Builders of press lines need a floor-mounted, heavy-payload six-axis industrial arm. It lifts sheet-metal blanks from a stack or a press, carries them to the next press and lays them down, shift after shift. They build it into their own lines, so it must fit their prepared foundations and standard grippers. Its drives and controls stand in a separate cabinet, which is not part of this job. The air carries oil mist and metal dust, and the arm is washed down. Fitters must be able to move a stopped arm out of a press by hand.

The maker is a machine works with outside iron and aluminium foundries. It has no permanent moulds or forging dies, and it assembles by hand under an overhead crane. It will build 300 a year.

| Need | Target or limit |
|---|---|
| Payload | 130 kg, centre of gravity up to 300 mm ahead of the tool face and 150 mm off its axis |
| Line equipment carried near the elbow | 20 kg |
| Reach to the wrist centre | 3.1 m |
| Turn about the vertical | full circle, no dead sector |
| Speed | three main axes at least 95°/s, three wrist axes at least 105°/s |
| Repeatability at the tool face | 0.2 mm |
| Mass | 2,200 kg at most |
| Base on the floor | within 1,300 × 900 mm |
| Foundation | eight M24 on an 800 mm circle, at 37.5° and 52.5° either side of the centre line, front and back |
| Tool face | ISO 9409-1, 160 mm circle, M12 |
| Supply | 400 V, mean draw 3.9 kW in a press cycle |
| Protection | IP67 |
| Power lost | every axis holds its load; each can be released singly by hand |

## Design

**1. Loads from the brief**

The payload weighs 130 × 9.81 = 1,275 N. I place the tool face 210 mm from the wrist centre, so the load's centre lies 510 mm ahead of it and 150 mm aside, a lever of 0.53 m. The wrist must hold 1,275 × 0.53 = 680 Nm before its own weight and acceleration. At full stretch the load is 3.1 + 0.51 = 3.6 m from the vertical axis.

**2. Both arm drives stay at the shoulder**

A serial arm with its third drive at the elbow is simpler. But that motor and reducer weigh 27 + 71 = 98 kg, which adds 98 × 9.81 × 1.28 = 1.2 kNm at the shoulder. Axis 2 would also carry the whole payload moment, 1,275 × 3.3 = 4.2 kNm.

I use a parallelogram: a 500 mm crank on axis 3, a 1,280 mm rod and a 500 mm tail on the upper arm. Axis 2 then feels the payload as if it hung at the elbow, 1,275 × 1.28 = 1.6 kNm. The crank takes the rest, so two equal drives face each other on the turning frame. Their common middle lies 45 mm to the right of the arm, because the crank's disc sits between the lower arm and the right cheek.

The lower arm is 1,280 mm long. The wrist centre lies 1,506 mm ahead of the elbow and 280 mm above it. With the angle between the arms held to 160°, the reach is 3,102 mm.

**3. Springs, not a counterweight**

By weight estimate, axis 2 must hold 8.4 kNm at 85° of lean, and its drive is rated at 5.19 kNm. A counterweight giving 4.4 kNm at 0.6 m would weigh about 750 kg and break the mass limit.

Three nested springs in a can pull between the frame and the elbow. Together they have 46 N/mm. At 85° they are squeezed 342 mm, from 605 to 263, and pull 15.7 kN on a 280 mm lever: 4.4 kNm. The drive's worst cases are near 60° of forward lean and at 42° back, where about 4.5 kNm remains. The 20 kg of equipment adds at most 0.25 kNm.

**4. What each axis needs and has**

| Axis | Needs | Rated / peak, Nm | Ratio | Motor at full speed |
|---|---|---|---|---|
| 1 | about 4,000 kg m² at full stretch, 1,700 of it payload; 12 kNm at 3 rad/s² | 4,900 / 12,250 | 184 | 3,370 rpm at 110°/s |
| 2 | 4.8 kNm held | 5,190 / 13,400 | 181 | 3,920 at 130°/s |
| 3 | 2.6 kNm payload, about 4.8 with the arm's weight | 5,190 / 13,400 | 181 | 3,920 at 130°/s |
| 4 | 680 Nm plus the hand | 1,040 / 2,590 | 105 | 2,630 at 150°/s |
| 5 | 680 Nm plus the hand | 1,100 / 2,700 | 156 | 3,120 at 120°/s |
| 6 | 1,275 × 0.15 = 190 Nm | 600 / 1,500 | 80 | 3,210 at 240°/s |

Two motor sizes do it: 7 kW and 33 Nm for axes 1 to 3, 2.2 kW and 10.5 Nm for the wrist. They may run at 4,000 and 3,300 rpm. Axes 1, 2, 3, 5 and 6 have bought cycloidal reducers with their own main bearings; axis 5 has a ball bearing on its far side as well. Twelve M16 screws on a 244 mm circle clamp each shoulder output: 12 × 120 kN × 0.12 × 0.122 m = 21 kNm of friction, above the 13.4 kNm peak.

**5. A full circle with a positive stop**

A fixed stop and its lug would block part of the circle. The base therefore has a 50 mm thick steel lever that tips 22° either way. The frame's lug pushes it over and is stopped only past 180°. The axis 1 reducer is hollow, and a sleeve of 86 mm bore leads the cables up through its oil.

**6. Rod, elbow and lower arm**

At axis 3's peak the crank gives 13.4 / 0.5 = 26.8 kN across itself. With rod and crank at 20°, the rod carries 26.8 / sin 20° = 78 kN. Its I-section, 84 × 62 with a 12 mm web, has about 2,300 mm²: 34 MPa. It buckles near 500 kN. Sealed spherical roller bearings in its eyes forgive misalignment.

The lower arm is a cored ductile-iron box with 11 mm walls, bowed forward to clear the rod. Its fork takes the upper arm on two preloaded taper roller bearings. Polyurethane buffers catch axis 2, the angle between the arms, and axis 3 with the forearm raised, just past their working range.

**7. A hollow forearm**

A closed reducer on axis 4 would leave the wrist cables outside, to wind round the arm. Three spur stages beside a hollow tube let them run down its 84 mm bore. The price is play: 0.1 mm per mesh would add up to 3.4 minutes of arc, or 0.21 mm at the tool face with the wrist bent 90°. The last mesh counts most, so the tube gear, of 144 mm pitch radius, and its pinion are paired to 0.05 mm. That leaves 2.2 minutes.

The tube runs in two angular bearings 376 mm apart. A separate extender carries the wrist, which keeps the ground journals on a piece under 1 m long. The wrist fork and covers are aluminium, to save weight far out on the arm; the tilting hand is ductile iron.

**8. Cables, brakes and sealing**

Power, signal and tool connectors sit in a panel at the back of the base. One power cable and one resolver cable serve each motor. The arm's bundle is clamped on both sides of its loop at the shoulder. A board on the frame reads the resolvers and keeps their turn counts on a cell; a second has one release button for each brake. The buttons need 24 V, which the cabinet can't give once power is lost. A 24 V battery of 2 Ah therefore comes in the box, with a plug wired like the cabinet's power plug, but live only on the buttons' own feed. The feed that opens all six brakes for running stays dead, so no brake opens until its button is pressed. Fitters lock the cabinet off, swap the plugs, and prop or sling the arm before they press a button. The six brakes draw 6 A together, so the battery could hold even all of them open for 2 / 6 h = 20 minutes.

Motors and reducers close on O-rings of 3 mm cord in 2.4 mm grooves, a 20% squeeze. The arm tube, the elbow and the cable sleeve have lip seals. The gear case, the right side of the wrist and the board bay have gaskets under their covers.

**Making**

- Large bodies: sand castings, which suit 300 a year and the lack of permanent moulds. They carry 4 mm of machining stock and 1.5° of draft on drawn faces. Bearing seats are bored after casting.
- Gears, pinions and geared shafts: 16MnCr5, turned, hobbed, case-hardened, with ground flanks and seats. The tube gear's pinion is ground last, to leave 0.05 mm of play at the housing's measured centre distance.
- Pins and plain shafts: 42CrMo4, turned; bearing seats ground where the ring is tight.
- Balancer can: sawn tube, welded to turned ends.
- Plates and brackets: laser-cut, bent where needed. The stop lever is flame-cut.
- Bought: motors, reducers, bearings, seals, buffers, connectors, cable clamps, the battery for the release buttons.

**Assembly and service**

1. Fit sleeve, guard and stop lever to the base. Bolt the axis 1 reducer under the frame, lower both on the base and screw up from below.
2. Press the crank's shafts and bearings together and slide the crank into the lower arm. Lower the pair between the cheeks.
3. Push in the shoulder reducers from outside, then covers and motors. Each motor can later be changed alone, with the arm propped, since its brake goes with it.
4. Build the upper arm on the bench, hang it in the fork, fit elbow shafts and rod.
5. Build the wrist on the bench; bolt on extender and wrist.
6. Fit the balancer with the lower arm upright, where the springs pull least, about 1.6 kN.
7. Fit boards, cables and covers; fill with oil and calibrate.

**Check against the brief**

| Target | Verdict |
|---|---|
| 130 kg payload | To be tested. In holding, axes 2 and 3 have the thinnest margins: about 4.8 of 5.19 kNm each, on estimated weights. At full stretch axis 1's peak allows only about 3 rad/s² |
| 20 kg near the elbow | Not shown yet. The pad has four M10 threads, but axis 2 then holds 4.5 + 0.25 = 4.75 of 5.19 kNm on estimated weights; the sum must be redone with the parts' true masses before release |
| Reach 3.1 m | Met, 3,102 mm |
| Full circle | Met, ±180° |
| Speed | Met: main axes 110°/s or more, wrist 120°/s or more |
| Repeatability 0.2 mm | Missed by the sum of play, and to be tested. With the wrist bent 90° and no load holding the teeth to one side, axis 4's play alone would be 0.21 mm at the tool face with unpaired gears. The paired tube gear and pinion bring it to 0.21 − 210 × 0.05 / 144 = 0.14 mm. At full stretch axis 1's pinion mesh adds 3,102 × 0.1 / (186 × 21) = 0.08 mm the same way, 0.22 mm before the reducers' own play, which must be had from their makers. That pinion must be paired with its gear too, and axis 4's other meshes tightened. Each pair must still be tried for binding when warm, and the whole arm tested |
| Mass 2,200 kg | Met, 1,910 kg |
| Base 1,300 × 900 mm | Met, about 1,150 × 800 without mating plugs |
| Foundation and tool face | Met: eight 25 mm holes for M24 on 800 mm, at 37.5° and 52.5°; eleven M12 and a 12 mm dowel hole on 160 mm |
| 400 V, 3.9 kW | Voltage met; draw to be tested |
| IP67 | To be tested. Motors, gears and boards are sealed; the cable spaces in base and wrist are open, so connectors and cables must resist water themselves |
| Hold with power lost | Met: brakes give 60 × 181 = 10.9 kNm on axes 2 and 3, against about 4.8, and 15 × 105 = 1.6 kNm on axis 4, against 0.68 plus the hand, the weakest in the wrist for its load |
| Release by hand with power lost | Met with the battery from the box: it feeds the buttons, one for each brake, through the power connector. How hard a freed axis is to push is still unknown: the reducers' back-driving torque must be had from their makers |
| Work shift after shift | Open: the balancer springs reach 650 MPa at 85° of lean. Their fatigue, and the life of reducers and bearings, must be worked out for the press cycle |

Weak spots: the wrist's buffers aren't in the model yet, so past its 120° the tool flange meets the fork at about 125°; they must be added before release. Axis 3 has its whole travel only with the lower arm near 50°. With the arms folded to 20°, the cables pass the elbow casting by about 5 mm; as they can sway, they need a guide there or a casting cut further back.

design.py (build123d, millimetres) builds the pieces and their assembly, and ends with product, the parts list, where each made piece names the folder of its shop programs. Its other words: bodies: what moves as one, the first standing still; joins: how the copies of a body hold; joints: a tree, each at 0 in the pose drawn; stops: copies that meet at the end of a range; loops: pins that close a linkage; couples: gears, screws, belts and cables; followers: pushed along until they touch; springs: their two ends; cables: drawn only; order: each copy with the way it comes from, and how far; show: about six seconds of the product at work; stands: false if it is held, hung or bolted down; mounted: what a wall, door or bench holds; pushed: stays until it is moved on; part_of: the larger machine; yearly: how many are made in a year; spec: the ratings, loads, sizes and flows of such a product; drives: what moves each axis; tools: tool points with their payload. Part 1 of 5:

FILE: design.py
"""Six-axis press-tending robot with a parallel linkage: 130 kg at 3.1 m."""
import math
from collections import namedtuple
from functools import cache

from build123d import *


# Each link is built with x forward, y to the robot's left and z up, about its own pivot.
SHOULDER_X, SHOULDER_Z = 300, 814.5
LOWER_ARM, CRANK = 1280, 500
TUBE_Z, WRIST_X, FLANGE_X = 280, 1506, 210
SWING, LEAN, DIP, TILT = 72, 33, 14, 76
STOCK, DRAFT, LEAD, PAD_R = 4, 1.5, 1, 25  # machining stock, pattern draft, lead-in chamfer, corner of a milled pad
PRESS, HEAVY, FIT = 0.04, 0.08, 0.015  # interference on the diameter: small press fits, large ones, bearing seats
PLAY, PILOT_PLAY = 0.05, 0.2  # clearance on the diameter: sliding fits, large pilots
PITCH = {3: 0.5, 6: 1, 8: 1.25, 10: 1.5, 12: 1.75, 16: 2, 20: 2.5, 24: 3}
CLEAR = {3: 3.4, 6: 6.6, 8: 9, 10: 11, 12: 13.5, 16: 17.5, 20: 22, 24: 25}
HEAD = {3: (5.5, 2.5), 6: (10, 5), 8: (13, 6), 10: (16, 8), 12: (18, 10), 16: (24, 14), 20: (30, 17), 24: (36, 19)}  # ISO 4762: diameter, key
GASKET, GASKET_GAP = 1, 0.8  # as cut, and as squeezed
CORD, GLAND_DEPTH, GLAND_WIDTH = 3, 2.4, 4  # O-rings and their grooves: 20% squeeze, 74% fill
CENTRE = [(0, 0)]


def polar(radius, angle, centre=(0, 0)):
    return centre[0] + radius * math.cos(math.radians(angle)), centre[1] + radius * math.sin(math.radians(angle))


def ring(diameter, count, first=0.0, centre=(0, 0)):
    return [polar(diameter / 2, first + 360 * k / count, centre) for k in range(count)]


def paired(half):
    """An outline that is symmetric about its first coordinate's axis, from its upper half."""
    return half + [(u, -v, *rest) for u, v, *rest in reversed(half) if v]


# Gears
BACKLASH = 0.05  # taken off each gear's teeth, so that a mesh has twice as much
Gear = namedtuple("Gear", "module teeth thinned", defaults=(BACKLASH,))
BIG_PINION, CENTRE_GEAR, PLANET = Gear(2.5, 17), Gear(2.5, 149), Gear(2.5, 51)
SMALL_PINION, WHEEL, IDLER, FLANGE_GEAR = Gear(1.5, 17), Gear(1.5, 68), Gear(1.5, 124), Gear(1.5, 39)
FAST_PINION, LAY_WHEEL, SLOW_PINION, TUBE_GEAR = Gear(2, 17), Gear(2, 66), Gear(2.5, 17, 0.025), Gear(2.5, 115, 0.025)  # the last two are ground as a pair
Key = namedtuple("Key", "width height length seat way")  # DIN 6885 A, with the depths in shaft and hub
WHEEL_KEY, LAY_KEY, TUBE_KEY = Key(8, 7, 16, 4, 3.3), Key(8, 7, 22, 4, 3.3), Key(16, 10, 32, 6, 4.3)
SWING_RATIO, SHOULDER_RATIO, TILT_RATIO, FLANGE_RATIO = 21, 60, 39, 35  # of the cycloidal stages


def apart(a, b):
    return a.module * (a.teeth + b.teeth) / 2


def tip(gear):
    return gear.module * (gear.teeth / 2 + 1)


# Servo motors: flange face at z = 0, shaft toward -z
Motor = namedtuple("Motor", "side corner length flange cap pilot circle screw shaft socket grip teeth axial fins gap stator winding brake")  # grip: the pinion's interference in the socket; gap, stator: the stator's bore and outside; winding, brake: from and to
BIG_MOTOR = Motor(185, 42, 255, 20, 50, 130, 225, 12, 40, 24, 0.04, (31, 55), 8, (), 112, 163, (26, 148), (158, 201))  # ten poles; its rated torque asks 15 kPa of the air gap, which it bears shut and uncooled
SMALL_MOTOR = Motor(100, 27, 195, 12, 30, 70, 115, 8, 25, 16, 0.025, (30, 50), 6, (14, 104), 64, 90, (18, 128), (131, 165))  # ten poles; 16 kPa
NOSE, SHANK, SPIGOT = 18, 35, 4  # shaft beyond the flange, pinion in the shaft, pilot's height

# Bearings and seals (bore, outside, width)
OUTER_BEARING, INNER_BEARING = (110, 170, 28), (70, 110, 20)
ELBOW_BEARING, ELBOW_SEAL, ELBOW_NUT, RING_SEAL = (55, 100, 22.75), (62, 85, 10), (55, 75, 11), (50, 65, 8)
EYE_BEARING, EYE_WIDTH, ROD_WIDTH = (50, 90, 28), 45, 64
FRONT_BEARING, REAR_BEARING, LAY_BEARING = (150, 210, 28), (130, 180, 24), (25, 52, 15)
FRONT_SEAL, REAR_SEAL, TUBE_NUT = (180, 215, 15), (110, 130, 12), (115, 150, 19)
IDLER_BEARING, TILT_BEARING, SLEEVE_SEAL = (20, 47, 20.6), (80, 125, 22), (100, 120, 12)
PLUG_D, PLUG_PITCH, PLUG_COLLAR = 16, 1.5, 21  # DIN 908 and DIN 906, M16x1.5
SWING_O_RING, COVER_O_RING, OUTPUT_O_RING, CARRIER_O_RING, WRIST_O_RING, HUB_O_RING = 475, 380, 270, 210, 158, 124  # bores
END_PLAY = 0.3  # of the lay shafts
LAY_RACE = (31.5, 34.7, 3, 43.8)  # NJ205: inner raceway, its rib's diameter and width, bore of the outer ribs

# The harness runs in rows and columns
MAIN_LEAD, WRIST_LEAD, USER_LEAD, SIGNAL_LEAD, EARTH_LEAD, LAY = 13, 10, 14, 7, 4, 15  # diameters, and the pitch in a bundle
MOTOR_SLOTS, RELEASE_SLOT, LINK_SLOT, USER_SLOTS = [(-1, 1.5), (1, 0.5), (1, -1.5), (-1, 0.5), (0, 0.5), (1, -0.5)], (1, 1.5), (0, 1.5), [(-1, -1.5), (0, -1.5), (0, -0.5)]
BASE_BUNDLE = [*zip([MAIN_LEAD] * 3 + [WRIST_LEAD] * 5 + [USER_LEAD] * 3, [*MOTOR_SLOTS, RELEASE_SLOT, LINK_SLOT, *USER_SLOTS])]
ARM_BUNDLE = [(d, (row, column)) for row in (-1, 0, 1) for column, d in ((-1, USER_LEAD), (0, SIGNAL_LEAD), (1, WRIST_LEAD))]
POWER, FEEDBACK, PAIR = -1, 1, 5.5  # the two cables of a motor lie to these sides of their way, so far from it
Clamp = namedtuple("Clamp", "width height middle screws")  # middle: the bundle's height above the foot; screws: their distance from the middle
BASE_CLAMP, DECK_CLAMP, LEAD_CLAMP, CLAMP_T = Clamp(82, 88, 62, 35), Clamp(72, 78, 50, 29), Clamp(50, 43, 30, 18), 20
DUCT_ROOF, BASE_CLAMP_X, DECK_CLAMP_AT = 152, -300, (245, -30)
ARM_CLAMP, ARM_CLAMP_X, ARM_CLAMP_SCREWS = (56, 118), 25, [(0, -50), (0, 50)]

# Base
PLINTH = paired([(410, 225, 70), (215, 378, 90), (0, 402, 400), (-320, 384, 100), (-450, 330, 40)])
FOOT_Z, PLINTH_Z, NECK_Z, NECK_ROOF, BASE_WALL = 8, 97, 220, 178, 20
NECK = [(0, 80), (365, 80), (365, 95), (226, 130, 25), (223, 168, 12), (198, 184, 20), (191, NECK_Z + STOCK), (0, NECK_Z + STOCK)]
NECK_ROOM = [(0, 40), (340, 40), (340, 76), (200, 112, 20), (160, NECK_ROOF - STOCK, 12), (0, NECK_ROOF - STOCK)]
FLOOR_CIRCLE, BOLT_Z, FLOOR_WASHER = 800, 93, 4
FLOOR_BOLTS = [spot for first in (37.5, 52.5) for spot in ring(FLOOR_CIRCLE, 4, first)]
FEET, FOOT_D = ring(900, 4, 45), 220
TRAY_Z, TRAY_HEEL, TRAY_END = 212, -650, -730
BASE_PLAN = paired([(410, 225, 70), (215, 378, 90), (0, 402, 400), (-320, 384, 100), (TRAY_END - 20, 322)])
BASE_SIDE = [(430, FOOT_Z), (430, PLINTH_Z), (-362, PLINTH_Z, 40), (-412, TRAY_Z, 22), (TRAY_END, TRAY_Z, 16), (TRAY_HEEL, FOOT_Z)]
TRAY_FOOT = paired([(-325, 384, 35), (TRAY_HEEL, 338, 25)])
TRAY_TOP = paired([(-412, 367, 35), (TRAY_END, 320, 25)])
TRAY_LEAN = math.degrees(math.atan2(TRAY_HEEL - TRAY_END, TRAY_Z - FOOT_Z))
LID_AT, LID, LID_SHEET = (-570, 0), (260, 590), 3
LID_SCREWS = [(LID_AT[0] + x, y) for x in (-118, 118) for y in (-270, 0, 270)]
PANEL, PANEL_Z, PANEL_SHEET = (560, 165), 108, 3
PANEL_SCREWS = [(u, v) for u in (-265, 0, 265) for v in (-70, 70)]
POWER_AT, SIGNAL_AT, USER_AT = (-110, 0), (20, 0), (150, 0)
CARRIER_SCREWS = ring(260, 16, 11.25)
SLEEVE_SEAT, SLEEVE_BORE, SLEEVE_TOP = 104, 86, 470
DRAIN_ANGLE, DRAIN_Z, DRAIN_MOUTH, DRAIN_R, FILLER_AT = 225, 203, 193, 65, (-150, -130)  # oil of axis 1
TRAY_ROOF, EARTH_AT = TRAY_Z - 18, (-448, 200)
LEVER_Y, LEVER_Z, LEVER_T, LEVER_HUB, LEVER_LEAN, LEVER_PIN = 325, 55, 50, 44, 22, 24
LEVER_NECK, LEVER_HEAD, LEVER_BOSS_Z = (29, 240), (54, 305), 122  # leaning either way, the head's lower corner meets the side of the frame's lug
GUARD, GUARD_SCREWS = (190, 120), [(x, LEVER_Y + y) for x in (-80, 80) for y in (-45, 45)]

# Axis 1 reducer and frame
CASE_D, CASE_FLANGE, CASE_PILOT, CASE_LEDGE, RING_Z = 480, 535, 470, 270, 300
RING_D, RING_ROOF, RING_SCREWS = 570, 432, ring(505, 24)
BOSS_R, BOSS_W, BOSS_HOLE_Z = 297, 38, 335
BOSS_ANGLES = [7.5 + 15 * k for k in range(24) if abs(7.5 + 15 * k - 270) > 15]
PLATE_Z0, PLATE_Z1, DECK_Z, WING_Y = 392, 455, 462, -410
PLATE = [(-318, -165, 60), (-165, WING_Y - STOCK, 25), (165, WING_Y - STOCK, 25), (250, -290, 25), (250, 200, 25), (165, 330, 40), (-195, 330, 40), (-318, 200, 60)]
UNDER_PLATE = [(-304, -160, 40), (-152, -362, 15), (152, -362, 15), (195, -308, 15), (434, -308, 20), (434, 218, 20), (215, 218, 15), (155, 314, 20), (-188, 314, 20), (-304, 195, 40)]
WING_HOLES = [(x, 425) for x in (-98, 98)]
SWING_MOTOR_ANGLE = 116
SWING_MOTOR_AT = polar(apart(BIG_PINION, CENTRE_GEAR), SWING_MOTOR_ANGLE)
SHOULDER = (SHOULDER_X, SHOULDER_Z)
DRIVE_Y = -45  # the two shoulder drives are symmetric about this plane, and these sizes are measured from it
OUTPUT, CHEEK_IN, CHEEK_OUT, COVER_SEAT, MOTOR_SEAT = 195, 207, 295, 310, 345
CHEEK_R, CHEEK_EDGE, STUD_AT = 273, 32, (-118, 988)
LEFT_CHEEK = [(68, 436, 40), (420, 436, 40), (*SHOULDER, CHEEK_R)]
RIGHT_CHEEK = [*LEFT_CHEEK, (*STUD_AT, 66), (-122, 640, -150)]
RIGHT_POCKET = [(-160, 1028, 36), (-160, 975, 36), (19, 745, 60), (50, 670, 40), (50, 585, 14), (150, 585, 14), (100, 815, 100), (175, 1054, 13)]
GAP_Y, GAP_FLOOR = (-205, 122), 470
COVER_D, COVER_SCREWS, COVER_LEDGE = 440, ring(410, 20, 9), 326
COVER_PLUGS, OIL_WAYS = ([polar(r, angle) for angle in (90, 152, 270)] for r in (175, 166))  # fill, level and drain
DRUM_D, DRUM_BORE, CARRIER_D, RECESS = 340, 312, 290, 4
OUTPUT_SCREWS = [polar(122, middle + step) for middle in (90, 270) for step in (-35, -21, -7, 7, 21, 35)]
OUTPUT_LEDGE = 272
CABLE_SLOT, SLOT_Z = (272, 328), 530
POCKET_Z, POCKETS = 891, [(-300, (58, 64)), (206, (50, 60))]
BAY_AT, BAY, BAY_FLOOR, BAY_SHEET = (185, 520), (200, 90), 204, 3
BAY_WINDOWS = [((144, 520), (76, 52)), ((240, 520), (48, 52))]
BAY_SCREWS = [(BAY_AT[0] + x, BAY_AT[1] + z) for x in (-109, 109) for z in (-40, 40)]
BOARD_T, STANDOFF = 1.6, 20
MEASURE_BOARD, MEASURE_AT, RELEASE_BOARD, RELEASE_AT = (104, 76), (144, 520), (76, 76), (240, 520)
RESOLVER_PLUGS, LINK_PLUG = [(u, v) for v in (16, 0) for u in (24, 0, -24)], (0, -16)  # on the underside
CLAMP_AT, CLAMP_SCREWS = (445, -28), [(425, -43), (425, -13)]
LEAD_CLAMPS = [((-205, 60), PLATE_Z1, 90), ((372, 86), GAP_FLOOR, 0), ((300, -165), GAP_FLOOR, 0)]  # motors 1 to 3: place, floor, turn
LEAN_RANGE, DIP_RANGE, OVERRUN = (-42, 85), (-20, 120), 0.5  # axes 2 and 3; a buffer meets its lug so far past the range
SHOULDER_DAMPER, STOP_Y, LEDGE_X, LEDGE_Z = 20, 138, 280, 720  # axis 2's buffers stand on the top and on the back of the left cheek's ledge
FRONT_STOP, BACK_STOP = 228, 243  # their levers about axis 2
POST_AT, POST_D, POST_Z, POST_DAMPER_Y = (-168, DRIVE_Y), 56, 530, -52  # axis 3's buffer meets the crank's right ear

# Lower arm: z, back, front, right, left, corner
ARM_ROWS = [(-195, -50, 85, -156, 108, 26), (-150, -105, 152, -158, 110, 28), (-70, -140, 205, -160, 112, 30), (30, -140, 224, -163, 112, 30),
            (150, -85, 228, -168, 112, 30), (290, -34, 226, -164, 113, 30), (500, -30, 212, -151, 117, 30), (700, -33, 188, -140, 122, 30),
            (920, -44, 157, -131, 130, 30), (1010, -52, 140, -140, 141, 28), (1110, -61, 116, -153, 153, 22), (1200, -67, 92, -154, 154, 14), (1280, -72, 74, -154, 154, 10)]
ARM_WALL, HUB_R, FOOT_RIGHT, FOOT_GAP = 11, 215, -150, (-108, 62)
FORK_IN, FORK_OUT, FORK_FLOOR, EAR_R, CUP_FLOOR = 113, 156, 1150, 78, 124
RAMP = [(-130, 1008), (2, FORK_FLOOR + 30)]  # the back of the fork's floor
ELBOW_DAMPER, CRANK_DAMPER, RAMP_DAMPER, DAMPER_STUD = 68, 38, 7, 15  # heights: they take the arms just past 20 and 160 degrees
ELBOW_DAMPER_AT = (62, 75)
CRANK_DAMPER_AT, RAMP_DAMPER_Z, RAMP_DAMPER_Y = (-30.5, -80, 330), 1126, 62
PIVOT_FLANGE, PIVOT_FLANGE_T, PIVOT_NECK, PIVOT_SCREWS = 148, 14, 72, ring(124, 8, 22.5)  # the balancer's upper pivot

# Parallel arm: x, right, left, bottom, top, corner
CRANK_ROWS = [(-490, -64, 64, -58, 56, 14), (-430, -74, 64, -88, 55, 18), (-330, -150, 63, -135, 44, 24), (-270, -205, 62, -158, 32, 26), (-230, -224, 62, -166, 26, 26)]
DISC_R, DISC_IN, LEG_Y, LEG_R = 248, -190, (12, 52), 60
OUTER_SEAT, INNER_SEAT, OUTER_AT, INNER_AT = 90, 56, -148, 66
CLEVIS_GAP, CLEVIS_OUT, CLEVIS_R, PIN_D = 36, 74, 72, 60
ROD_EYE, ROD_DEPTH, ROD_T, ROD_WEB = 66, 84, 62, 12

# Balancer: the upper eye at the origin, the rod toward -z
PIVOT_AT, BALANCER_Y = (-15, 285), 298  # the lower pivot, from axis 2
CAN_D, CAN_WALL, CAN_TOP, CAN_END, CAN_PLATE = 220, 6, -85, -740, 20
BALANCER_EYE, PISTON_T, PULL_ROD, GUIDE, SPRING_SPIGOT = 56, 20, (45, 760), (45, 50, 40), 94
# With the lower arm at 85 degrees the springs pull 15.7 kN, at 650 MPa, and take 4.4 of axis 2's 8.4 kN m. The middle one is in truth wound left-handed
OUTER_SPRING, MIDDLE_SPRING, INNER_SPRING, SPRING_FREE = (202, 18, 8), (160, 15, 11), (122, 12, 15), 605  # outside, wire, active coils

# Arm housing; the gear case's sizes are (y, height above the tube's axis)
BARREL_R, BARREL_END, CASE_FRONT, CASE_FLOOR, CASE_SPLIT, LID_FLOOR, CASE_BACK = 130, 146, -250, -274, -312, -342, -366
ROLL_MOTOR_X, NECK_Y, LUG_R, LUG_GAP, LUG_OUT, LUG_PILOT = -246, 95, 70, 24, 108, 50
BRIDGE_X, BRIDGE_Z = 40, 22  # back and underside of the bridge between the lugs: it clears the harness with the arms folded, and feeds the right lug in the mould
SLOW_ANGLE, FAST_ANGLE, ROLL_MOTOR_ANGLE, ROLL_MOTOR_TURN = -15, 55, 110, 10
SLOW_AT = polar(apart(TUBE_GEAR, SLOW_PINION), SLOW_ANGLE)
FAST_AT = polar(apart(LAY_WHEEL, FAST_PINION), FAST_ANGLE, SLOW_AT)
ROLL_MOTOR_AT = polar(apart(WHEEL, SMALL_PINION), ROLL_MOTOR_ANGLE, FAST_AT)
GEAR_CASE = [(0, 0, 187), (*SLOW_AT, 106), (*FAST_AT, 90), (185, 135, 50)]
GEAR_ROOM = [(0, 0, 153), (*SLOW_AT, 75), (*FAST_AT, 59), (*ROLL_MOTOR_AT, 34)]
CASE_SCREWS = [*(polar(170, angle) for angle in (90, 126, 162, 198, 234, 290)), polar(91, -80, SLOW_AT), polar(91, -35, SLOW_AT), polar(75, 10, FAST_AT), (205, 150), (95, 168)]
CASE_DOWELS, DOWEL = [polar(170, 180), polar(91, -57, SLOW_AT)], (8, 20)
DOWEL_LINE = math.degrees(math.atan2(*(b - a for a, b in zip(*(at[::-1] for at in CASE_DOWELS)))))
DOWEL_SLOT, DOWEL_PLAY = ring(2, 2, DOWEL_LINE, CASE_DOWELS[1]), 0.02  # the cover's second hole is a slot that points at the first
NECK_SIDE = [(10, 30, 66), (92, 215, 30), (-252, 215, 30), (-255, 42, 32)]
TAIL_SIDE = [(-CRANK, -64), (-240, 12, 200), (-150, 14, 20), (-150, 82, 20), (-CRANK, 64)]
NECK_SLOT, TOP_PAD, PAD_Y, PAD_HOLES = [(-133, 96, 32), (-45, 108, 32)], (-202, 18, 360, 436), 50, [(-186, 424), (2, 424)]
PLATE_SCREWS, TIE_SCREWS = [(-180, 156), (-148, 156)], [(48, 140), (76, 140)]
FRONT_AT, REAR_AT, GEAR_AT = 100, -274, (-312, -280)

# Tube and extender, along x from the elbow
TUBE_END, JOINT_1, JOINT_2, OCTAGON, TUBE_BORE, GEAR_SEAT = -372, 585, 1010, 178, 84, 120
JOINT_D, JOINT_T, JOINT_PILOT, JOINT_SCREWS = 240, 22, 170, ring(212, 12, 15)
TUBE_WINDOWS = [(300, 130, 72, 35), (415, 66, 78, 14)]  # middle, length, height, corner

# Wrist, about the wrist centre. Rows: x, right, left, half height, corner
FORK_END, THROAT = JOINT_2 - WRIST_X, -175
FORK_ROWS = [(-470, -117, 117, 117, 112), (-420, -117, 116, 117, 106), (-350, -124, 120, 116, 78), (-290, -134, 126, 114, 48), (THROAT, -136, 128, 112, 36)]
CHEEK_Y, RIGHT_SEAM, LEFT_SEAM, HUB_Y, TILT_MOTOR_Y = 106, -154, 140, 100, -126
WRIST_SIDE = [(0, 0, 133), (-95, 240, -120), (-232, 52, 68), (-278, 0, 58), (-232, -52, 68), (-95, -240, -120)]
WRIST_COVER, WRIST_ROOM, WRIST_LEDGE, BADGE_D = 44, 26, 14, 182
WRIST_SCREWS = paired([polar(121, 30), polar(121, 88), (-92, 109), (-195, 109), (-270, 88), (-323, 0)])
WRIST_PLUGS = [(-236, 56), (-128, -82)]
LEFT_SIDE, CABLE_COVER = [(0, 0, 114), (-272, 44, 62), (-272, -44, 62)], 36
LEFT_SCREWS = paired([polar(102, 35), polar(102, 98), (-150, 98), (-290, 88), (-322, 0)])
MARK_AT, MARK_X = (124, 0), 120  # calibration pad
IDLER_X = -apart(WHEEL, IDLER)
TILT_MOTOR_X = IDLER_X - apart(IDLER, SMALL_PINION)
TILT_FLANGE, TILT_DRUM, TILT_LEDGE, TILT_SCREWS = 200, 164, -134, ring(182, 12, 15)
TILT_OUTPUT, HUB_SCREWS, TRUNNION_SEAT, TRUNNION_BORE, WHEEL_BORE = 136, ring(108, 10, 18), 72, 54, 26
CUP_D, CUP_END, TOOL_MOTOR_X, MOTOR_GAP = 200, 112, 52, 63
TOOL_MOTOR_Z = apart(FLANGE_GEAR, SMALL_PINION)
NOSE_FLANGE, NOSE_LEDGE, NOSE_D, NOSE_PILOT, NOSE_END, NOSE_SCREWS = 206, 128, 172, 150, 165, ring(189, 16, 11.25)
TOOL_D, TOOL_RIM, TOOL_PILOT, TOOL_HOLES, TOOL_DOWEL = 200, 20, 100, ring(160, 12)[1:], (80, 0)  # ISO 9409-1-160-11-M12
TOOL_SCREWS, TOOL_BORE = ring(74, 8, 22.5), 40


# Outlines and solids. An outline is a list of corners, each (start, middle, end) of its arc, or one point.

def rounded(corners):
    """The polygon through (u, v) or (u, v, radius)."""
    out = []
    for before, corner, after in zip([corners[-1], *corners], corners, [*corners[1:], corners[0]]):
        if len(corner) < 3:
            out.append((tuple(corner),))
            continue
        here = Vector(corner[:2])
        a, b = (Vector(before[:2]) - here).normalized(), (Vector(after[:2]) - here).normalized()
        half, r = math.acos(a.dot(b)) / 2, corner[2]
        points = (here + a * (r / math.tan(half)), here + (a + b).normalized() * (r / math.sin(half) - r), here + b * (r / math.tan(half)))
        out.append(tuple((p.X, p.Y) for p in points))
    return out


def belt(circles, grow=0.0):
    """The line that runs anticlockwise round circles (u, v, radius); a negative radius is a hollow."""
    ways = []
    for (u, v, r), (u2, v2, r2) in zip(circles, [*circles[1:], circles[0]]):
        ways.append(math.degrees(math.atan2(v2 - v, u2 - u) + math.asin((r - r2) / math.hypot(u2 - u, v2 - v))))
    out = []
    for (u, v, r), come, go in zip(circles, [ways[-1], *ways], ways):
        sweep = (go - come) % 360 if r > 0 else -((come - go) % 360)
        out.append(tuple(polar(r + grow, come - 90 + sweep * k / 2, (u, v)) for k in range(3)))
    return out


def oblong(u0, u1, v0, v1, r):
    return belt([(u0 + r, v0 + r, r), (u1 - r, v0 + r, r), (u1 - r, v1 - r, r), (u0 + r, v1 - r, r)])


def patch(at, size, r):
    return oblong(at[0] - size[0] / 2, at[0] + size[0] / 2, at[1] - size[1] / 2, at[1] + size[1] / 2, r)


def octagon(side, corner, r):
    a, b = side / 2, side / 2 - corner
    return rounded(paired([(a, b, r), (b, a, r), (-b, a, r), (-a, b, r)]))


def point(axis, spot, level):
    return {"x": (level, *spot), "y": (spot[0], level, spot[1]), "z": (*spot, level)}[axis[-1]]


def heading(way):
    return Vector(point(way, (0, 0), -1 if way[0] == "-" else 1))


def wire(outline, axis="z", level=0.0):
    edges = []
    for corner, after in zip(outline, [*outline[1:], outline[0]]):
        if len(corner) == 3:
            edges.append(Edge.make_three_point_arc(*(point(axis, p, level) for p in corner)))
        if math.dist(corner[-1], after[0]) > 1e-6:
            edges.append(Edge.make_line(point(axis, corner[-1], level), point(axis, after[0], level)))
    return Wire(edges)


def slab(axis, outline, start, end, edge=0.0, draft=0.0):
    """The outline, from start to end along the axis; it narrows by the draft, and its far edge is rounded."""
    face = Face(wire(outline))
    face = face if face.normal_at().Z > 0 else -face
    height = abs(end - start)
    with BuildPart() as block:
        extrude(face, height, dir=(0, 0, 1), taper=draft)
        if edge:
            fillet(block.faces().sort_by(Axis.Z)[-1].edges(), edge)
    plane = {"x": Plane.YZ, "y": Plane.XZ, "z": Plane.XY}[axis]
    solid = block.part.solid()
    if (end > start) == (axis == "y"):
        solid = solid.mirror(Plane.XY)
    return solid.moved(Pos(point(axis, (0, 0), start)) * plane.location)


def both_ways(outline, half, edge=0.0):
    """A drafted slab on each side of the parting y = 0."""
    return slab("y", outline, 0, half, edge, DRAFT).fuse(slab("y", outline, 0, -half, edge, DRAFT))


def turned(profile, axis="z", at=(0, 0)):
    """The profile (radius, level) or (radius, level, corner), revolved about the axis through at."""
    solid = Solid.revolve(Face(wire(rounded(profile), "y")), 360, Axis.Z)
    return solid.moved(Pos(point(axis, at, 0)) * {"x": Rot(0, 90, 0) * Rot(0, 0, 30), "y": Rot(-90, 0, 0) * Rot(0, 0, 30), "z": Rot(0, 0, 0)}[axis])


def boss(axis, at, d, start, end, edge=0.0, draft=0.0):
    r = d / 2 - abs(end - start) * math.tan(math.radians(draft))
    return turned([(0, start), (d / 2, start), (r, end, edge) if edge else (r, end), (0, end)], axis, at)


def even(rows, count):
    """Rows at even steps, on curves that pass through the given ones and never overshoot them."""
    steps = [math.hypot(b[0] - a[0], max(abs(v - u) for u, v in zip(a[1:], b[1:]))) for a, b in zip(rows, rows[1:])]
    rates = [[(v - u) / h for u, v in zip(a, b)] for a, b, h in zip(rows, rows[1:], steps)]
    slopes = [rates[0], *([2 * p * q / (p + q) if p * q > 0 else 0 for p, q in zip(a, b)] for a, b in zip(rates, rates[1:])), rates[-1]]
    for i in range(count):
        s, k = i * sum(steps) / (count - 1), 0
        while k < len(steps) - 1 and s > steps[k]:
            s, k = s - steps[k], k + 1
        t, h = s / steps[k], steps[k]
        yield [(1 + 2 * t) * (1 - t) ** 2 * a + t * (1 - t) ** 2 * h * p + t * t * (3 - 2 * t) * b + t * t * (t - 1) * h * q for a, b, p, q in zip(rows[k], rows[k + 1], slopes[k], slopes[k + 1])]


def lofted(axis, rows, count, wall=0.0, crown=0.0):
    """A smooth body through rows (level, u0, u1, v0, v1, corner), less a wall; crown drafts its u faces from v = 0."""
    sections = []
    for level, u0, u1, v0, v1, r in even(rows, count):
        u0, u1, v0, v1, r = u0 + wall, u1 - wall, v0 + wall, v1 - wall, max(r - wall, 8)
        lean = math.tan(math.radians(crown))
        corners = [(u1, 0, 600), (u1 - lean * v1, v1, r), (u0 + lean * v1, v1, r), (u0, 0, 600), (u0 - lean * v0, v0, r), (u1 + lean * v0, v0, r)]
        sections.append(wire(rounded(corners) if crown else oblong(u0, u1, v0, v1, r), axis, level))
    return Solid.make_loft(sections)


def cast_on(*solids, blend=0.0):
    """Adds solids to the open part, with a foundry fillet where they meet it."""
    add(list(solids))
    if blend:
        fillet(edges(Select.NEW), blend)


def cut_away(*solids):
    add(list(solids), mode=Mode.SUBTRACT)


def teeth(gear, start, end):
    """An involute spur gear of 20 degrees, with a tooth on +x."""
    m, z, thinned = gear
    base, root, angle = m * z / 2 * math.cos(math.radians(20)), m * (z / 2 - 1.25), math.radians(20)

    def half(r):
        roll = math.acos(min(base / r, 1))
        return math.degrees((math.pi * m / 2 - thinned) / (m * z) + math.tan(angle) - angle - math.tan(roll) + roll)

    low = max(base, root)
    steps = (0, 0.15, 0.4, 0.7, 1) if low > root else (0, 0.4, 1)  # a flank that starts at the base circle takes two arcs
    radii = [low + step * (tip(gear) - low) for step in steps]
    arcs = [radii[k:k + 3] for k in range(0, len(radii) - 1, 2)]
    outline = []
    for middle in (360 * k / z for k in range(z)):
        foot = [[(polar(root, middle + side * half(low)),)] if low > root else [] for side in (-1, 1)]
        rise = [tuple(polar(r, middle - half(r)) for r in arc) for arc in arcs]
        fall = [tuple(polar(r, middle + half(r)) for r in reversed(arc)) for arc in reversed(arcs)]
        outline += [*foot[0], *rise, *fall, *foot[1]]
    return slab("z", outline, start, end)


# Machined features. way: the side that the tool comes from; level: the finished face; spots: places in it.
Cut = namedtuple("Cut", "kind name way level spots size depth raw")


def facing(name, way, level, d, spots=CENTRE, raw=0, stock=STOCK):
    return Cut("face", name, way, level, spots, d, stock, raw)


def pad(name, way, level, size, spots=CENTRE, stock=STOCK):
    return Cut("pad", name, way, level, spots, size, stock, 0)


def rim(name, way, level, circles, width):
    return Cut("rim", name, way, level, CENTRE, circles, STOCK, width)


def seat(name, way, level, d, depth, spots=CENTRE, raw=None):
    return Cut("seat", name, way, level, spots, d, depth, d - 2 * STOCK if raw is None else raw)


def slotted(name, way, level, width, depth, ends):
    return Cut("slot", name, way, level, ends, width, depth, 0)


def keyseat(way, d, key, middle):
    """For a key on a shaft of diameter d, which lies along z (way +x) or along x (way +y)."""
    ends = [middle + side * (key.length - key.width) / 2 for side in (-1, 1)]
    return slotted("keyseat", way, d / 2, key.width, key.seat, [(0, end) if way == "+x" else (end, 0) for end in ends])


def drilled(name, way, level, d, depth, spots=CENTRE):
    return Cut("drill", name, way, level, spots, d, depth, 0)


def reamed(name, way, level, d, depth, spots=CENTRE):
    return Cut("ream", name, way, level, spots, d, depth, 0)


def tapped(name, way, level, d, depth, spots=CENTRE, pitch=None):
    return Cut("tap", name, way, level, spots, d, depth, pitch or PITCH[d])


def drill_of(cut):
    """Diameter and full depth of the drill that opens a hole."""
    return {"tap": (round(cut.size - cut.raw + 0.01, 1), cut.depth + 2 * cut.raw), "ream": (cut.size - 0.3, cut.depth + 1), "drill": (cut.size, cut.depth)}[cut.kind]


def place_of(cut, spot):
    return Plane(point(cut.way, spot, cut.level), z_dir=heading(cut.way)) if isinstance(cut.way, str) else cut.way * Pos(*spot, cut.level)


def machine(cuts):
    """Takes the machined features out of the open part."""
    for kinds in (("face", "pad", "rim"), ("seat", "slot"), ("drill", "ream", "tap")):
        tools = []
        for cut in (c for c in cuts if c.kind in kinds):
            if cut.kind in ("pad", "rim"):
                top = cut.level + sum(heading(cut.way)) * (cut.depth + 1)
                tools += [slab(cut.way[1], patch(spot, cut.size, PAD_R) if cut.kind == "pad" else belt(cut.size, 3), cut.level, top) for spot in cut.spots]
                continue
            r = cut.size / 2
            if cut.kind == "slot":
                tools += [slab(cut.way[1], belt([(*spot, r) for spot in cut.spots]), cut.level - cut.depth, cut.level + 1)]
                continue
            if cut.kind == "face":
                profile = [(0, 0), (r, 0), (r, cut.depth + 1), (0, cut.depth + 1)]
            elif cut.kind == "seat":
                profile = [(0, -cut.depth), (r, -cut.depth), (r, -LEAD), (r + LEAD, 0), (0, 0)]
            else:
                d, deep = drill_of(cut)
                below = [(d / 2, -deep), (d / 2, -cut.depth)] if deep > cut.depth else []
                profile = [(0, -deep - d / 2 * math.tan(math.radians(20))), *below, (r, -cut.depth), (r, 0), (0, 0)]
            tool = turned(profile)
            tools += [tool.moved(Location(place_of(cut, spot))) for spot in cut.spots]
        if tools:
            cut_away(*tools)


def finished(casting, cuts):
    with BuildPart() as piece:
        add(casting)
        machine(cuts)
    return piece.part


def raised(spots):
    """Places about the tube's axis, in the arm housing's coordinates."""
    return [(y, z + TUBE_Z, *rest) for y, z, *rest in spots]


def motor_screws(motor, at=(0, 0), turn=0):
    return ring(motor.circle, 4, 45 + turn, at)


def motor_seat(way, level, motor, at, through, turn=0):
    return [seat("motor pilot", way, level, motor.pilot, SPIGOT + 1, [at], raw=0),
            seat("pinion way", way, level - sum(heading(way)) * (SPIGOT + 1), motor.shaft + 14, through - SPIGOT - 1, [at], raw=0),
            tapped("motor screws", way, level, motor.screw, max(1.5 * motor.screw, 15), motor_screws(motor, at, turn))]


def lay_seats(way, level, spots, play=0.0):
    """The floor of each seat touches the outer ring only."""
    depth = LAY_BEARING[2] + play
    return [seat("lay bearings", way, level, LAY_BEARING[1] - FIT, depth, spots, raw=0), seat("reliefs", way, level - sum(heading(way)) * depth, 42, 3, spots, raw=0)]


def clamp_holes(way, level, clamp, at, turn=90, depth=14):
    return tapped("clamp screws", way, level, 6, depth, ring(2 * clamp.screws, 2, turn, at))


def plug_holes(way, level, spots, depth, stock=STOCK):
    return [facing("oil plug seats", way, level, PLUG_COLLAR + 7, spots, stock=stock), tapped("oil plugs", way, level, PLUG_D, depth, spots, PLUG_PITCH)]


# Castings. Each is its body less its room, which is the core with its prints, less its machined features.

PANEL_PLANE = Plane((TRAY_HEEL - (PANEL_Z - FOOT_Z) * math.tan(math.radians(TRAY_LEAN)), 0, PANEL_Z), x_dir=(0, -1, 0), z_dir=point("y", polar(1, 180 + TRAY_LEAN), 0))
LEVER_SIDE = [(0, 0, LEVER_HUB), (LEVER_NECK[0] + 20, LEVER_NECK[1], -20), (LEVER_HEAD[0] - 6, LEVER_HEAD[1] - 6, 6), (6 - LEVER_HEAD[0], LEVER_HEAD[1] - 6, 6), (-LEVER_NECK[0] - 20, LEVER_NECK[1], -20)]
DRAIN = Plane((*polar(DRAIN_MOUTH, DRAIN_ANGLE), DRAIN_Z), z_dir=(*polar(1, DRAIN_ANGLE), 0))
LEVER_BORE = (401, 130)  # mouth of the pivot pin's hole, and how deep the pin is driven


@cache
def base_body():
    feet = [slab("z", rounded(PLINTH), FOOT_Z, -STOCK, draft=DRAFT) & boss("z", at, FOOT_D - 10, FOOT_Z + 1, -STOCK - 1, draft=3) for at in FEET]
    with BuildPart() as base:
        add(slab("z", rounded(BASE_PLAN), FOOT_Z, TRAY_Z + 10, draft=DRAFT))
        add(slab("y", rounded(BASE_SIDE), -420, 420), mode=Mode.INTERSECT)
        fillet([edge for edge in edges(Select.NEW) if edge.center().Z > FOOT_Z + 1], 14)
        cast_on(turned(NECK), *feet)
        cast_on(slab("z", oblong(-430, -150, -75, 75, 35), 60, 172, 30, 6), blend=12)
        cast_on(slab("z", patch((0, LEVER_Y), (215, 140), 18), 20, LEVER_BOSS_Z + STOCK, 6, DRAFT))
    return base.part


@cache
def base_room():
    inside = [(x - math.copysign(BASE_WALL, x) * (x > 0), y - math.copysign(BASE_WALL + 3, y), r) for x, y, r in PLINTH]
    tray = [[(x - 22, y - math.copysign(BASE_WALL + 3, y), 20) if x > -500 else (x + 18, y - math.copysign(BASE_WALL, y), 15) for x, y, _ in outline] for outline in (TRAY_FOOT, TRAY_TOP)]
    flank = belt(LEVER_SIDE)[0][-1]
    slope = LEVER_LEAN - math.degrees(math.atan2(flank[1], flank[0]))
    reach = [(LEVER_HUB + 0.1) / math.cos(math.radians(slope)) + (z - LEVER_Z) * math.tan(math.radians(slope)) for z in (LEVER_Z, 160)]
    with BuildPart() as room:
        add(slab("z", rounded(inside), -50, PLINTH_Z - BASE_WALL, 10))
        cast_on(turned(NECK_ROOM), slab("z", oblong(-480, -100, -55, 55, 25), 40, DUCT_ROOF, 20))
        cast_on(Solid.make_loft([wire(rounded(tray[0]), "z", FOOT_Z + 1), wire(rounded(tray[1]), "z", TRAY_Z)], ruled=True) & Solid.make_box(1000, 1000, TRAY_ROOF, Plane((-900, -500, 0))))
        cast_on(slab("z", patch(LID_AT, (LID[0] - 50, LID[1] - 80), 25), 150, TRAY_Z + 40), slab("z", rounded(tray[0]), -50, FOOT_Z + 1))
        cast_on(slab("z", patch((0, 0), (PANEL[0] - 60, PANEL[1] - 50), 20), -40, 30).moved(PANEL_PLANE.location))
        cut_away(*(boss("z", at, FOOT_D, -60, BASE_WALL) for at in FEET), *(boss("z", at, 52, 0, PLINTH_Z) for at in FLOOR_BOLTS))
        cut_away(slab("z", patch((0, LEVER_Y + 10), (180, 140), 18), -60, 200))
        cast_on(slab("y", rounded([(-reach[0], -50), (reach[0], -50), (reach[0], LEVER_Z), (reach[1], 160), (-reach[1], 160), (-reach[0], LEVER_Z)]), LEVER_Y - LEVER_T / 2 - 1, LEVER_Y + LEVER_T / 2 + 1))
        cast_on(boss("z", (0, 0), SLEEVE_SEAT - 2 * STOCK, 150, NECK_Z + 50))
    return room.part


BASE_CUTS = [
    facing("feet", "-z", 0, FOOT_D, FEET),
    facing("seat of the carrier screws", "-z", NECK_ROOF, 296, raw=SLEEVE_SEAT - 2 * STOCK),
    facing("reducer face", "+z", NECK_Z, 396, raw=SLEEVE_SEAT - 2 * STOCK),
    facing("floor bolt seats", "+z", BOLT_Z, 50, FLOOR_BOLTS, stock=PLINTH_Z - BOLT_Z),
    pad("lid recess", "+z", TRAY_Z - LID_SHEET, (LID[0] + 2, LID[1] + 2), [LID_AT], LID_SHEET),
    pad("guard face", "+z", LEVER_BOSS_Z, (224, 148), [(0, LEVER_Y)]),
    seat("reducer pilot", "+z", NECK_Z, 180, RECESS + 1, raw=SLEEVE_SEAT - 2 * STOCK),
    seat("sleeve seat", "+z", NECK_Z - RECESS - 1, SLEEVE_SEAT, 42),
    drilled("carrier screws", "+z", NECK_Z, CLEAR[16], 48, CARRIER_SCREWS),
    drilled("floor bolts", "+z", BOLT_Z, CLEAR[24], 100, FLOOR_BOLTS),
    tapped("lid screws", "+z", TRAY_Z - LID_SHEET, 6, 11, LID_SCREWS),
    tapped("guard screws", "+z", LEVER_BOSS_Z, 6, 12, GUARD_SCREWS),
    reamed("lever pin", "+y", LEVER_BORE[0], LEVER_PIN, LEVER_BORE[1] + 10, [(0, LEVER_Z)]),
    tapped("panel screws", PANEL_PLANE, 0, 6, 12, PANEL_SCREWS),
    tapped("drain plug", DRAIN, 6, PLUG_D, 20, pitch=PLUG_PITCH),
    drilled("oil ways", DRAIN, -14, 10, DRAIN_MOUTH - DRAIN_R - 12),
    drilled("oil ways", "+z", NECK_Z - RECESS - 1, 8, 12, [polar(DRAIN_R, DRAIN_ANGLE)]),
    tapped("earth screw", "-z", TRAY_ROOF, 6, 18, [EARTH_AT]),
    clamp_holes("-z", DUCT_ROOF, BASE_CLAMP, (BASE_CLAMP_X, 0)),
]


def make_base():
    return finished(base_body() - base_room(), BASE_CUTS)


PIVOT = (SHOULDER_X + PIVOT_AT[0], SHOULDER_Z + PIVOT_AT[1])
STUD_Y, STUD_D, LUG_Y = -366, 36, DRIVE_Y + CHEEK_OUT


def board_holes(size, at=(0, 0)):
    return [(at[0] + u * (size[0] / 2 - 5), at[1] + v * (size[1] / 2 - 5)) for u in (-1, 1) for v in (-1, 1)]


@cache
def frame_body():
    right, left = DRIVE_Y - CHEEK_IN, DRIVE_Y + CHEEK_IN
    rib = slab("z", oblong(RING_D / 2 - 12, BOSS_R, -BOSS_W / 2, BOSS_W / 2, 5), RING_Z + STOCK + 2, RING_ROOF + 5)
    plate = slab("z", rounded(PLATE), PLATE_Z0, PLATE_Z1, 14)
    with BuildPart() as frame:
        add(slab("y", belt(LEFT_CHEEK), right, left))
        cast_on(slab("y", belt(RIGHT_CHEEK), right, DRIVE_Y - CHEEK_OUT + 2, CHEEK_EDGE, DRAFT), slab("y", belt(LEFT_CHEEK), left, DRIVE_Y + CHEEK_OUT - 2, CHEEK_EDGE, DRAFT))
        cast_on(plate.fillet(6, plate.faces().sort_by(Axis.Z)[0].edges()))
        cast_on(*(boss("y", SHOULDER, COVER_D + 8, DRIVE_Y + side * (CHEEK_OUT - 10), DRIVE_Y + side * (CHEEK_OUT + STOCK), draft=8) for side in (-1, 1)))
        cast_on(turned([(0, -300), (56, -300), (56, -325), (38, -345, 14), (36, STUD_Y - STOCK, 3), (0, STUD_Y - STOCK)], "y", STUD_AT), blend=12)
        cast_on(slab("y", belt([(*PIVOT, 52), (230, 1010, 40), (345, 1015, 40)]), left - 4, LUG_Y + STOCK - 1, 8, DRAFT))
        cast_on(slab("y", patch((40, 626), (62, 62), 10), right + 4, DRIVE_Y - CHEEK_OUT - 2, 4, DRAFT))
        cast_on(slab("y", patch(BAY_AT, (BAY[0] + 42, BAY[1] + 30), 24), 200, LUG_Y + STOCK, draft=DRAFT))
        cut_away(slab("z", rounded(UNDER_PLATE), PLATE_Z0 - 1, RING_ROOF, 8), slab("z", oblong(300, 432, -306, 216, 20), PLATE_Z0, GAP_FLOOR - 14, 10))
        cast_on(boss("z", (0, 0), RING_D, RING_Z - STOCK, RING_ROOF + 8))
        cast_on(*(rib.rotate(Axis.Z, angle) for angle in BOSS_ANGLES))
        cast_on(slab("z", rounded([(-43, -270), (-36, -398, 10), (36, -398, 10), (43, -270)]), RING_ROOF + 8, RING_Z + STOCK + 1, 4))
        cut_away(slab("z", oblong(-18, 18, -376, -RING_D / 2 - 6, 14), RING_Z, RING_ROOF, 8))
        cast_on(slab("z", patch(SWING_MOTOR_AT, (190, 190), 20), PLATE_Z1 - 10, DECK_Z + STOCK), boss("z", (0, 0), 150, PLATE_Z1 - 10, DECK_Z + STOCK))
        cast_on(boss("z", POST_AT, POST_D, PLATE_Z1 - 10, POST_Z, 1), blend=8)
    return frame.part


@cache
def frame_room():
    right, left = DRIVE_Y - CHEEK_IN, DRIVE_Y + CHEEK_IN
    section = [(right, 1200), (right, 640), (GAP_Y[0], 612, 12), (GAP_Y[0] + 8, GAP_FLOOR, 18), (GAP_Y[1] - 8, GAP_FLOOR, 18), (GAP_Y[1], 700, 12), (left, LEDGE_Z), (left, 1200)]
    with BuildPart() as room:
        add(slab("x", rounded(section), LEDGE_X, 640))
        cut_away(slab("y", patch((SHOULDER_X + FRONT_STOP - 10, LEDGE_Z - 15), (62, 30), 2), STOP_Y - 20, left + 5) & slab("y", belt(LEFT_CHEEK), 0, left + 5))
        cast_on(slab("x", rounded([(right, 1200), (right, GAP_FLOOR), (left, GAP_FLOOR), (left, 1200)]), 10, LEDGE_X), slab("x", rounded([(right, 1200), (right, 600), (left, 600), (left, 1200)]), -230, 10))
        cast_on(boss("y", SHOULDER, 2 * DISC_R + 14, right, 0), boss("y", SHOULDER, 2 * HUB_R + 16, 0, left))
        cast_on(boss("y", SHOULDER, DRUM_D - 2 * STOCK, DRIVE_Y - CHEEK_OUT - 60, DRIVE_Y + CHEEK_OUT + 60))
        for side in (-1, 1):  # pockets in the cheeks
            mouth, floor = DRIVE_Y + side * (CHEEK_IN - 5), DRIVE_Y + side * (CHEEK_IN + 50)
            cast_on(turned([(186, mouth), (188, floor, 12), (243, floor, 12), (247, mouth)], "y", SHOULDER))
        cast_on(slab("y", rounded(RIGHT_POCKET), right + 5, right - 54, 12), boss("y", STUD_AT, STUD_D - 2 * STOCK, right, STUD_Y - 50), boss("y", PIVOT, PIN_D - 2 * STOCK, left - 5, LUG_Y + 50))
        cast_on(slab("y", belt([(64, 596, 14), (150, 596, 14), (66, 730, 14)]), left - 5, left + 56, 12), slab("y", belt([(66, z, 18) for z in (490, 600)]), left - 5, left + 32, 12))
        cast_on(*(slab("y", belt([(450, 572, 16), (488, 668, 16), (420, 625, 16)]), DRIVE_Y + side * 185, DRIVE_Y + side * (CHEEK_IN + 56), 12) for side in (-1, 1)))
        cast_on(slab("y", belt([(85, 505, 26), (395, 505, 26), (412, 535, 20), (85, 529, 26)]), GAP_Y[0] + 20, right - 62, 14))
        cast_on(slab("y", belt([(x, SLOT_Z, 33) for x in CABLE_SLOT]), GAP_Y[0] + 20, DRIVE_Y - CHEEK_OUT - 50))
        cast_on(slab("y", belt([(x, SLOT_Z - 5, 40) for x in (362, 392)]), GAP_Y[1] - 20, LUG_Y + 50))
        cast_on(slab("y", patch(BAY_AT, BAY, 12), BAY_FLOOR, LUG_Y + 50), *(slab("y", patch(*window, 12), GAP_Y[1], BAY_FLOOR + 5) for window in BAY_WINDOWS))
        cast_on(turned([(0, RING_Z - 60), (CASE_PILOT / 2 - STOCK, RING_Z - 60), (CASE_PILOT / 2 - STOCK, RING_Z + 22), (237, RING_Z + 30), (237, RING_ROOF, 6), (53, RING_ROOF), (53, GAP_FLOOR + 40), (0, GAP_FLOOR + 40)]))
        cast_on(*(slab("x", patch((y, POCKET_Z), size, 18), 620, 520, 8) for y, size in POCKETS))
    return room.part


def cheek_cuts(way, side):
    level = DRIVE_Y + side * CHEEK_OUT
    return [facing("reducer face", way, level, COVER_D + 10, [SHOULDER], raw=DRUM_D - 2 * STOCK),
            seat("reducer seat", way, level, DRUM_D, CHEEK_OUT - CHEEK_IN + 1, [SHOULDER]),
            tapped("cover screws", way, level, 12, 28, [(SHOULDER_X + u, SHOULDER_Z + v) for u, v in COVER_SCREWS])]


STOP_SEATS = [Plane((SHOULDER_X + FRONT_STOP, STOP_Y, LEDGE_Z)), Plane((LEDGE_X, STOP_Y, SHOULDER_Z - BACK_STOP), z_dir=(-1, 0, 0)), Plane((POST_AT[0], POST_DAMPER_Y, POST_Z))]

FRAME_CUTS = [
    pad("stance", "+z", PIVOT[1] + 48, (70, 130), [(PIVOT[0], LUG_Y - 45)]),  # the frame stands on it while the ring is milled
    facing("ring face", "-z", RING_Z, RING_D + 6, raw=CASE_PILOT - 2 * STOCK),
    seat("reducer pilot", "-z", RING_Z, CASE_PILOT, 28),
    tapped("ring screws", "-z", RING_Z, 12, 26, RING_SCREWS),
    pad("motor face", "+z", DECK_Z, (198, 198), [SWING_MOTOR_AT]),
    facing("sleeve boss", "+z", DECK_Z, 156, raw=106, stock=GAP_FLOOR - DECK_Z),
    *motor_seat("+z", DECK_Z, BIG_MOTOR, SWING_MOTOR_AT, 32),
    seat("sleeve seal", "+z", DECK_Z, SLEEVE_SEAL[1], SLEEVE_SEAL[2], raw=106),
    *cheek_cuts("-y", -1), *cheek_cuts("+y", 1),
    pad("fork-lift face", "-y", WING_Y, (380, 80), [(0, 424)]),
    tapped("fork-lift screws", "-y", WING_Y, 20, 35, WING_HOLES),
    facing("stud face", "-y", STUD_Y, 78, [STUD_AT]),
    seat("stud seat", "-y", STUD_Y, STUD_D, 42, [STUD_AT]),
    tapped("lifting screw", "-y", DRIVE_Y - CHEEK_OUT - 2, 12, 20, [(40, 626)]),
    facing("balancer lug", "+y", LUG_Y, 96, [PIVOT]),
    seat("balancer pin", "+y", LUG_Y, PIN_D, 70, [PIVOT]),
    pad("board cover face", "+y", LUG_Y, (BAY[0] + 46, BAY[1] + 34), [BAY_AT]),
    tapped("board cover screws", "+y", LUG_Y, 6, 12, BAY_SCREWS),
    tapped("board standoffs", "+y", BAY_FLOOR, 3, 8, board_holes(MEASURE_BOARD, MEASURE_AT) + board_holes(RELEASE_BOARD, RELEASE_AT)),
    tapped("clamp screws", "+z", GAP_FLOOR, 6, 12, CLAMP_SCREWS),
    clamp_holes("+z", GAP_FLOOR, DECK_CLAMP, DECK_CLAMP_AT),
    *(clamp_holes("+z", floor, LEAD_CLAMP, at, turn, 17 if floor == GAP_FLOOR else 14) for at, floor, turn in LEAD_CLAMPS),
    tapped("filler plug", "+z", PLATE_Z1, PLUG_D, 27, [FILLER_AT], PLUG_PITCH),
    *(tapped("stop screws", Plane((0, 0, BOSS_HOLE_Z), z_dir=(*polar(1, angle), 0)), BOSS_R, 12, 18) for angle in BOSS_ANGLES),
    *(tapped("dampers", plane, 1, 8, DAMPER_STUD + 3) for plane in STOP_SEATS),
]


def make_frame():
    return finished(frame_body() - frame_room(), FRAME_CUTS)


@cache
def gear_cover_body():
    r = COVER_D / 2
    return turned([(0, COVER_SEAT + 8), (DRUM_BORE / 2 - 1, COVER_SEAT + 8, 4), (DRUM_BORE / 2, COVER_SEAT - STOCK), (r - 0.5, COVER_SEAT - STOCK), (r - 1, COVER_SEAT + 14, 6), (r - 20, MOTOR_SEAT - 3, 12), (130, MOTOR_SEAT - 2), (126, MOTOR_SEAT + STOCK), (0, MOTOR_SEAT + STOCK)])


GEAR_COVER_CUTS = [
    facing("joint face", "-z", COVER_SEAT, COVER_D + 4, raw=DRUM_BORE - 4),
    seat("pilot", "-z", COVER_SEAT, DRUM_BORE + 16, RECESS + 1, raw=DRUM_BORE - 4),
    seat("oil ways", "-z", COVER_SEAT, 36, 10, OIL_WAYS, raw=0),
    facing("motor face", "+z", MOTOR_SEAT, 262),
    *motor_seat("+z", MOTOR_SEAT, BIG_MOTOR, (0, 0), 28),
    facing("screw seats", "+z", COVER_LEDGE, 34, COVER_SCREWS, stock=17),
    drilled("cover screws", "+z", COVER_LEDGE, CLEAR[12], 20, COVER_SCREWS),
    *plug_holes("+z", MOTOR_SEAT - 6, COVER_PLUGS, 23),
]


def make_gear_cover():
    return finished(gear_cover_body(), GEAR_COVER_CUTS)


HUB_FACE, HUB_BACK, ELBOW = DRIVE_Y + OUTPUT, 102, (0, LOWER_ARM)


def stop_lugs():
    """On the hub's rim, each drawn as it stands when it meets its buffer"""
    front, back = LEDGE_Z + SHOULDER_DAMPER - SHOULDER_Z, LEDGE_X - SHOULDER_DAMPER - SHOULDER_X
    lugs = [[(HUB_R - 65, face), (lever + 22, face, 3), (lever + 22, face + 30, 10), (HUB_R - 65, face + 100)] for lever, face in ((FRONT_STOP, front), (BACK_STOP, -back))]
    return [slab("y", rounded(corners), HUB_BACK, HUB_FACE - 1, 3).rotate(Axis.Y, -lean)
            for corners, lean in ((lugs[0], LEAN_RANGE[1] + OVERRUN), ([(-v, -u, *r) for u, v, *r in lugs[1]], LEAN_RANGE[0] - OVERRUN))]


@cache
def lower_arm_body():
    with BuildPart() as arm:
        add(lofted("z", ARM_ROWS, 30, crown=2))
        cut_away(turned([(0, FOOT_RIGHT - STOCK), (262, FOOT_RIGHT - STOCK, 60), (345, -180), (345, -200), (0, -200)], "y"))
        cast_on(boss("y", (0, 0), 2 * HUB_R, 96, HUB_FACE + STOCK, 6, DRAFT))
        cast_on(*stop_lugs())
        cast_on(*(boss("y", ELBOW, 2 * EAR_R, side * (FORK_IN - 6), side * (FORK_OUT + STOCK), 6, DRAFT) for side in (-1, 1)))
    return arm.part


@cache
def lower_arm_room():
    hollow = lofted("z", ARM_ROWS, 30, ARM_WALL, 2) & slab("x", rounded([(FOOT_GAP[0] + 4, 100), (170, 100), (170, FORK_FLOOR - 18), (-190, FORK_FLOOR - 18), (-190, 420), (-135, 300)]), -200, 300)
    hollow -= slab("y", rounded([(-130, FORK_FLOOR + 30), (-130, 984), (22, FORK_FLOOR + 30)]), -200, 200)
    with BuildPart() as room:
        add(slab("y", rounded([(-260, -260), (270, -260), (270, -100), (150, -100), (150, 150, 20), (0, 285, 25), (-260, 285)]), *FOOT_GAP))
        cast_on(slab("y", belt([(-40, -250, 10), (260, -250, 10), (260, 60, 14), (150, 60, 14), (0, 0, -136), (-40, -160, 10)]), -200, FOOT_GAP[0] + 1))
        cast_on(slab("y", rounded([(-260, -260), (196, -260), (196, 230, 30), (-260, 230)]), FOOT_GAP[1] - 1, HUB_BACK) - boss("y", (0, 0), INNER_BEARING[1] + 44, 0, HUB_FACE))  # behind the hub
        cast_on(slab("x", oblong(FOOT_GAP[0] - 20, 22, -240, 74, 18), 140, 268), hollow)
        cast_on(boss("y", (0, 0), OUTER_BEARING[1] - 2 * STOCK, -210, 0), boss("y", (0, 0), INNER_BEARING[1] - 2 * STOCK, 0, 210))
        cast_on(slab("x", oblong(-FORK_IN, FORK_IN, FORK_FLOOR, 1420, 22), -130, 170))
        cast_on(slab("y", rounded([(-130, FORK_FLOOR + 30), *RAMP]), -FORK_IN + 12, FORK_IN - 12))
        cast_on(slab("z", oblong(-15, 85, -42, 42, 25), FORK_FLOOR - 40, FORK_FLOOR + 10), boss("y", ELBOW, ELBOW_SEAL[1] - 2 * STOCK, -210, 210))
    return room.part
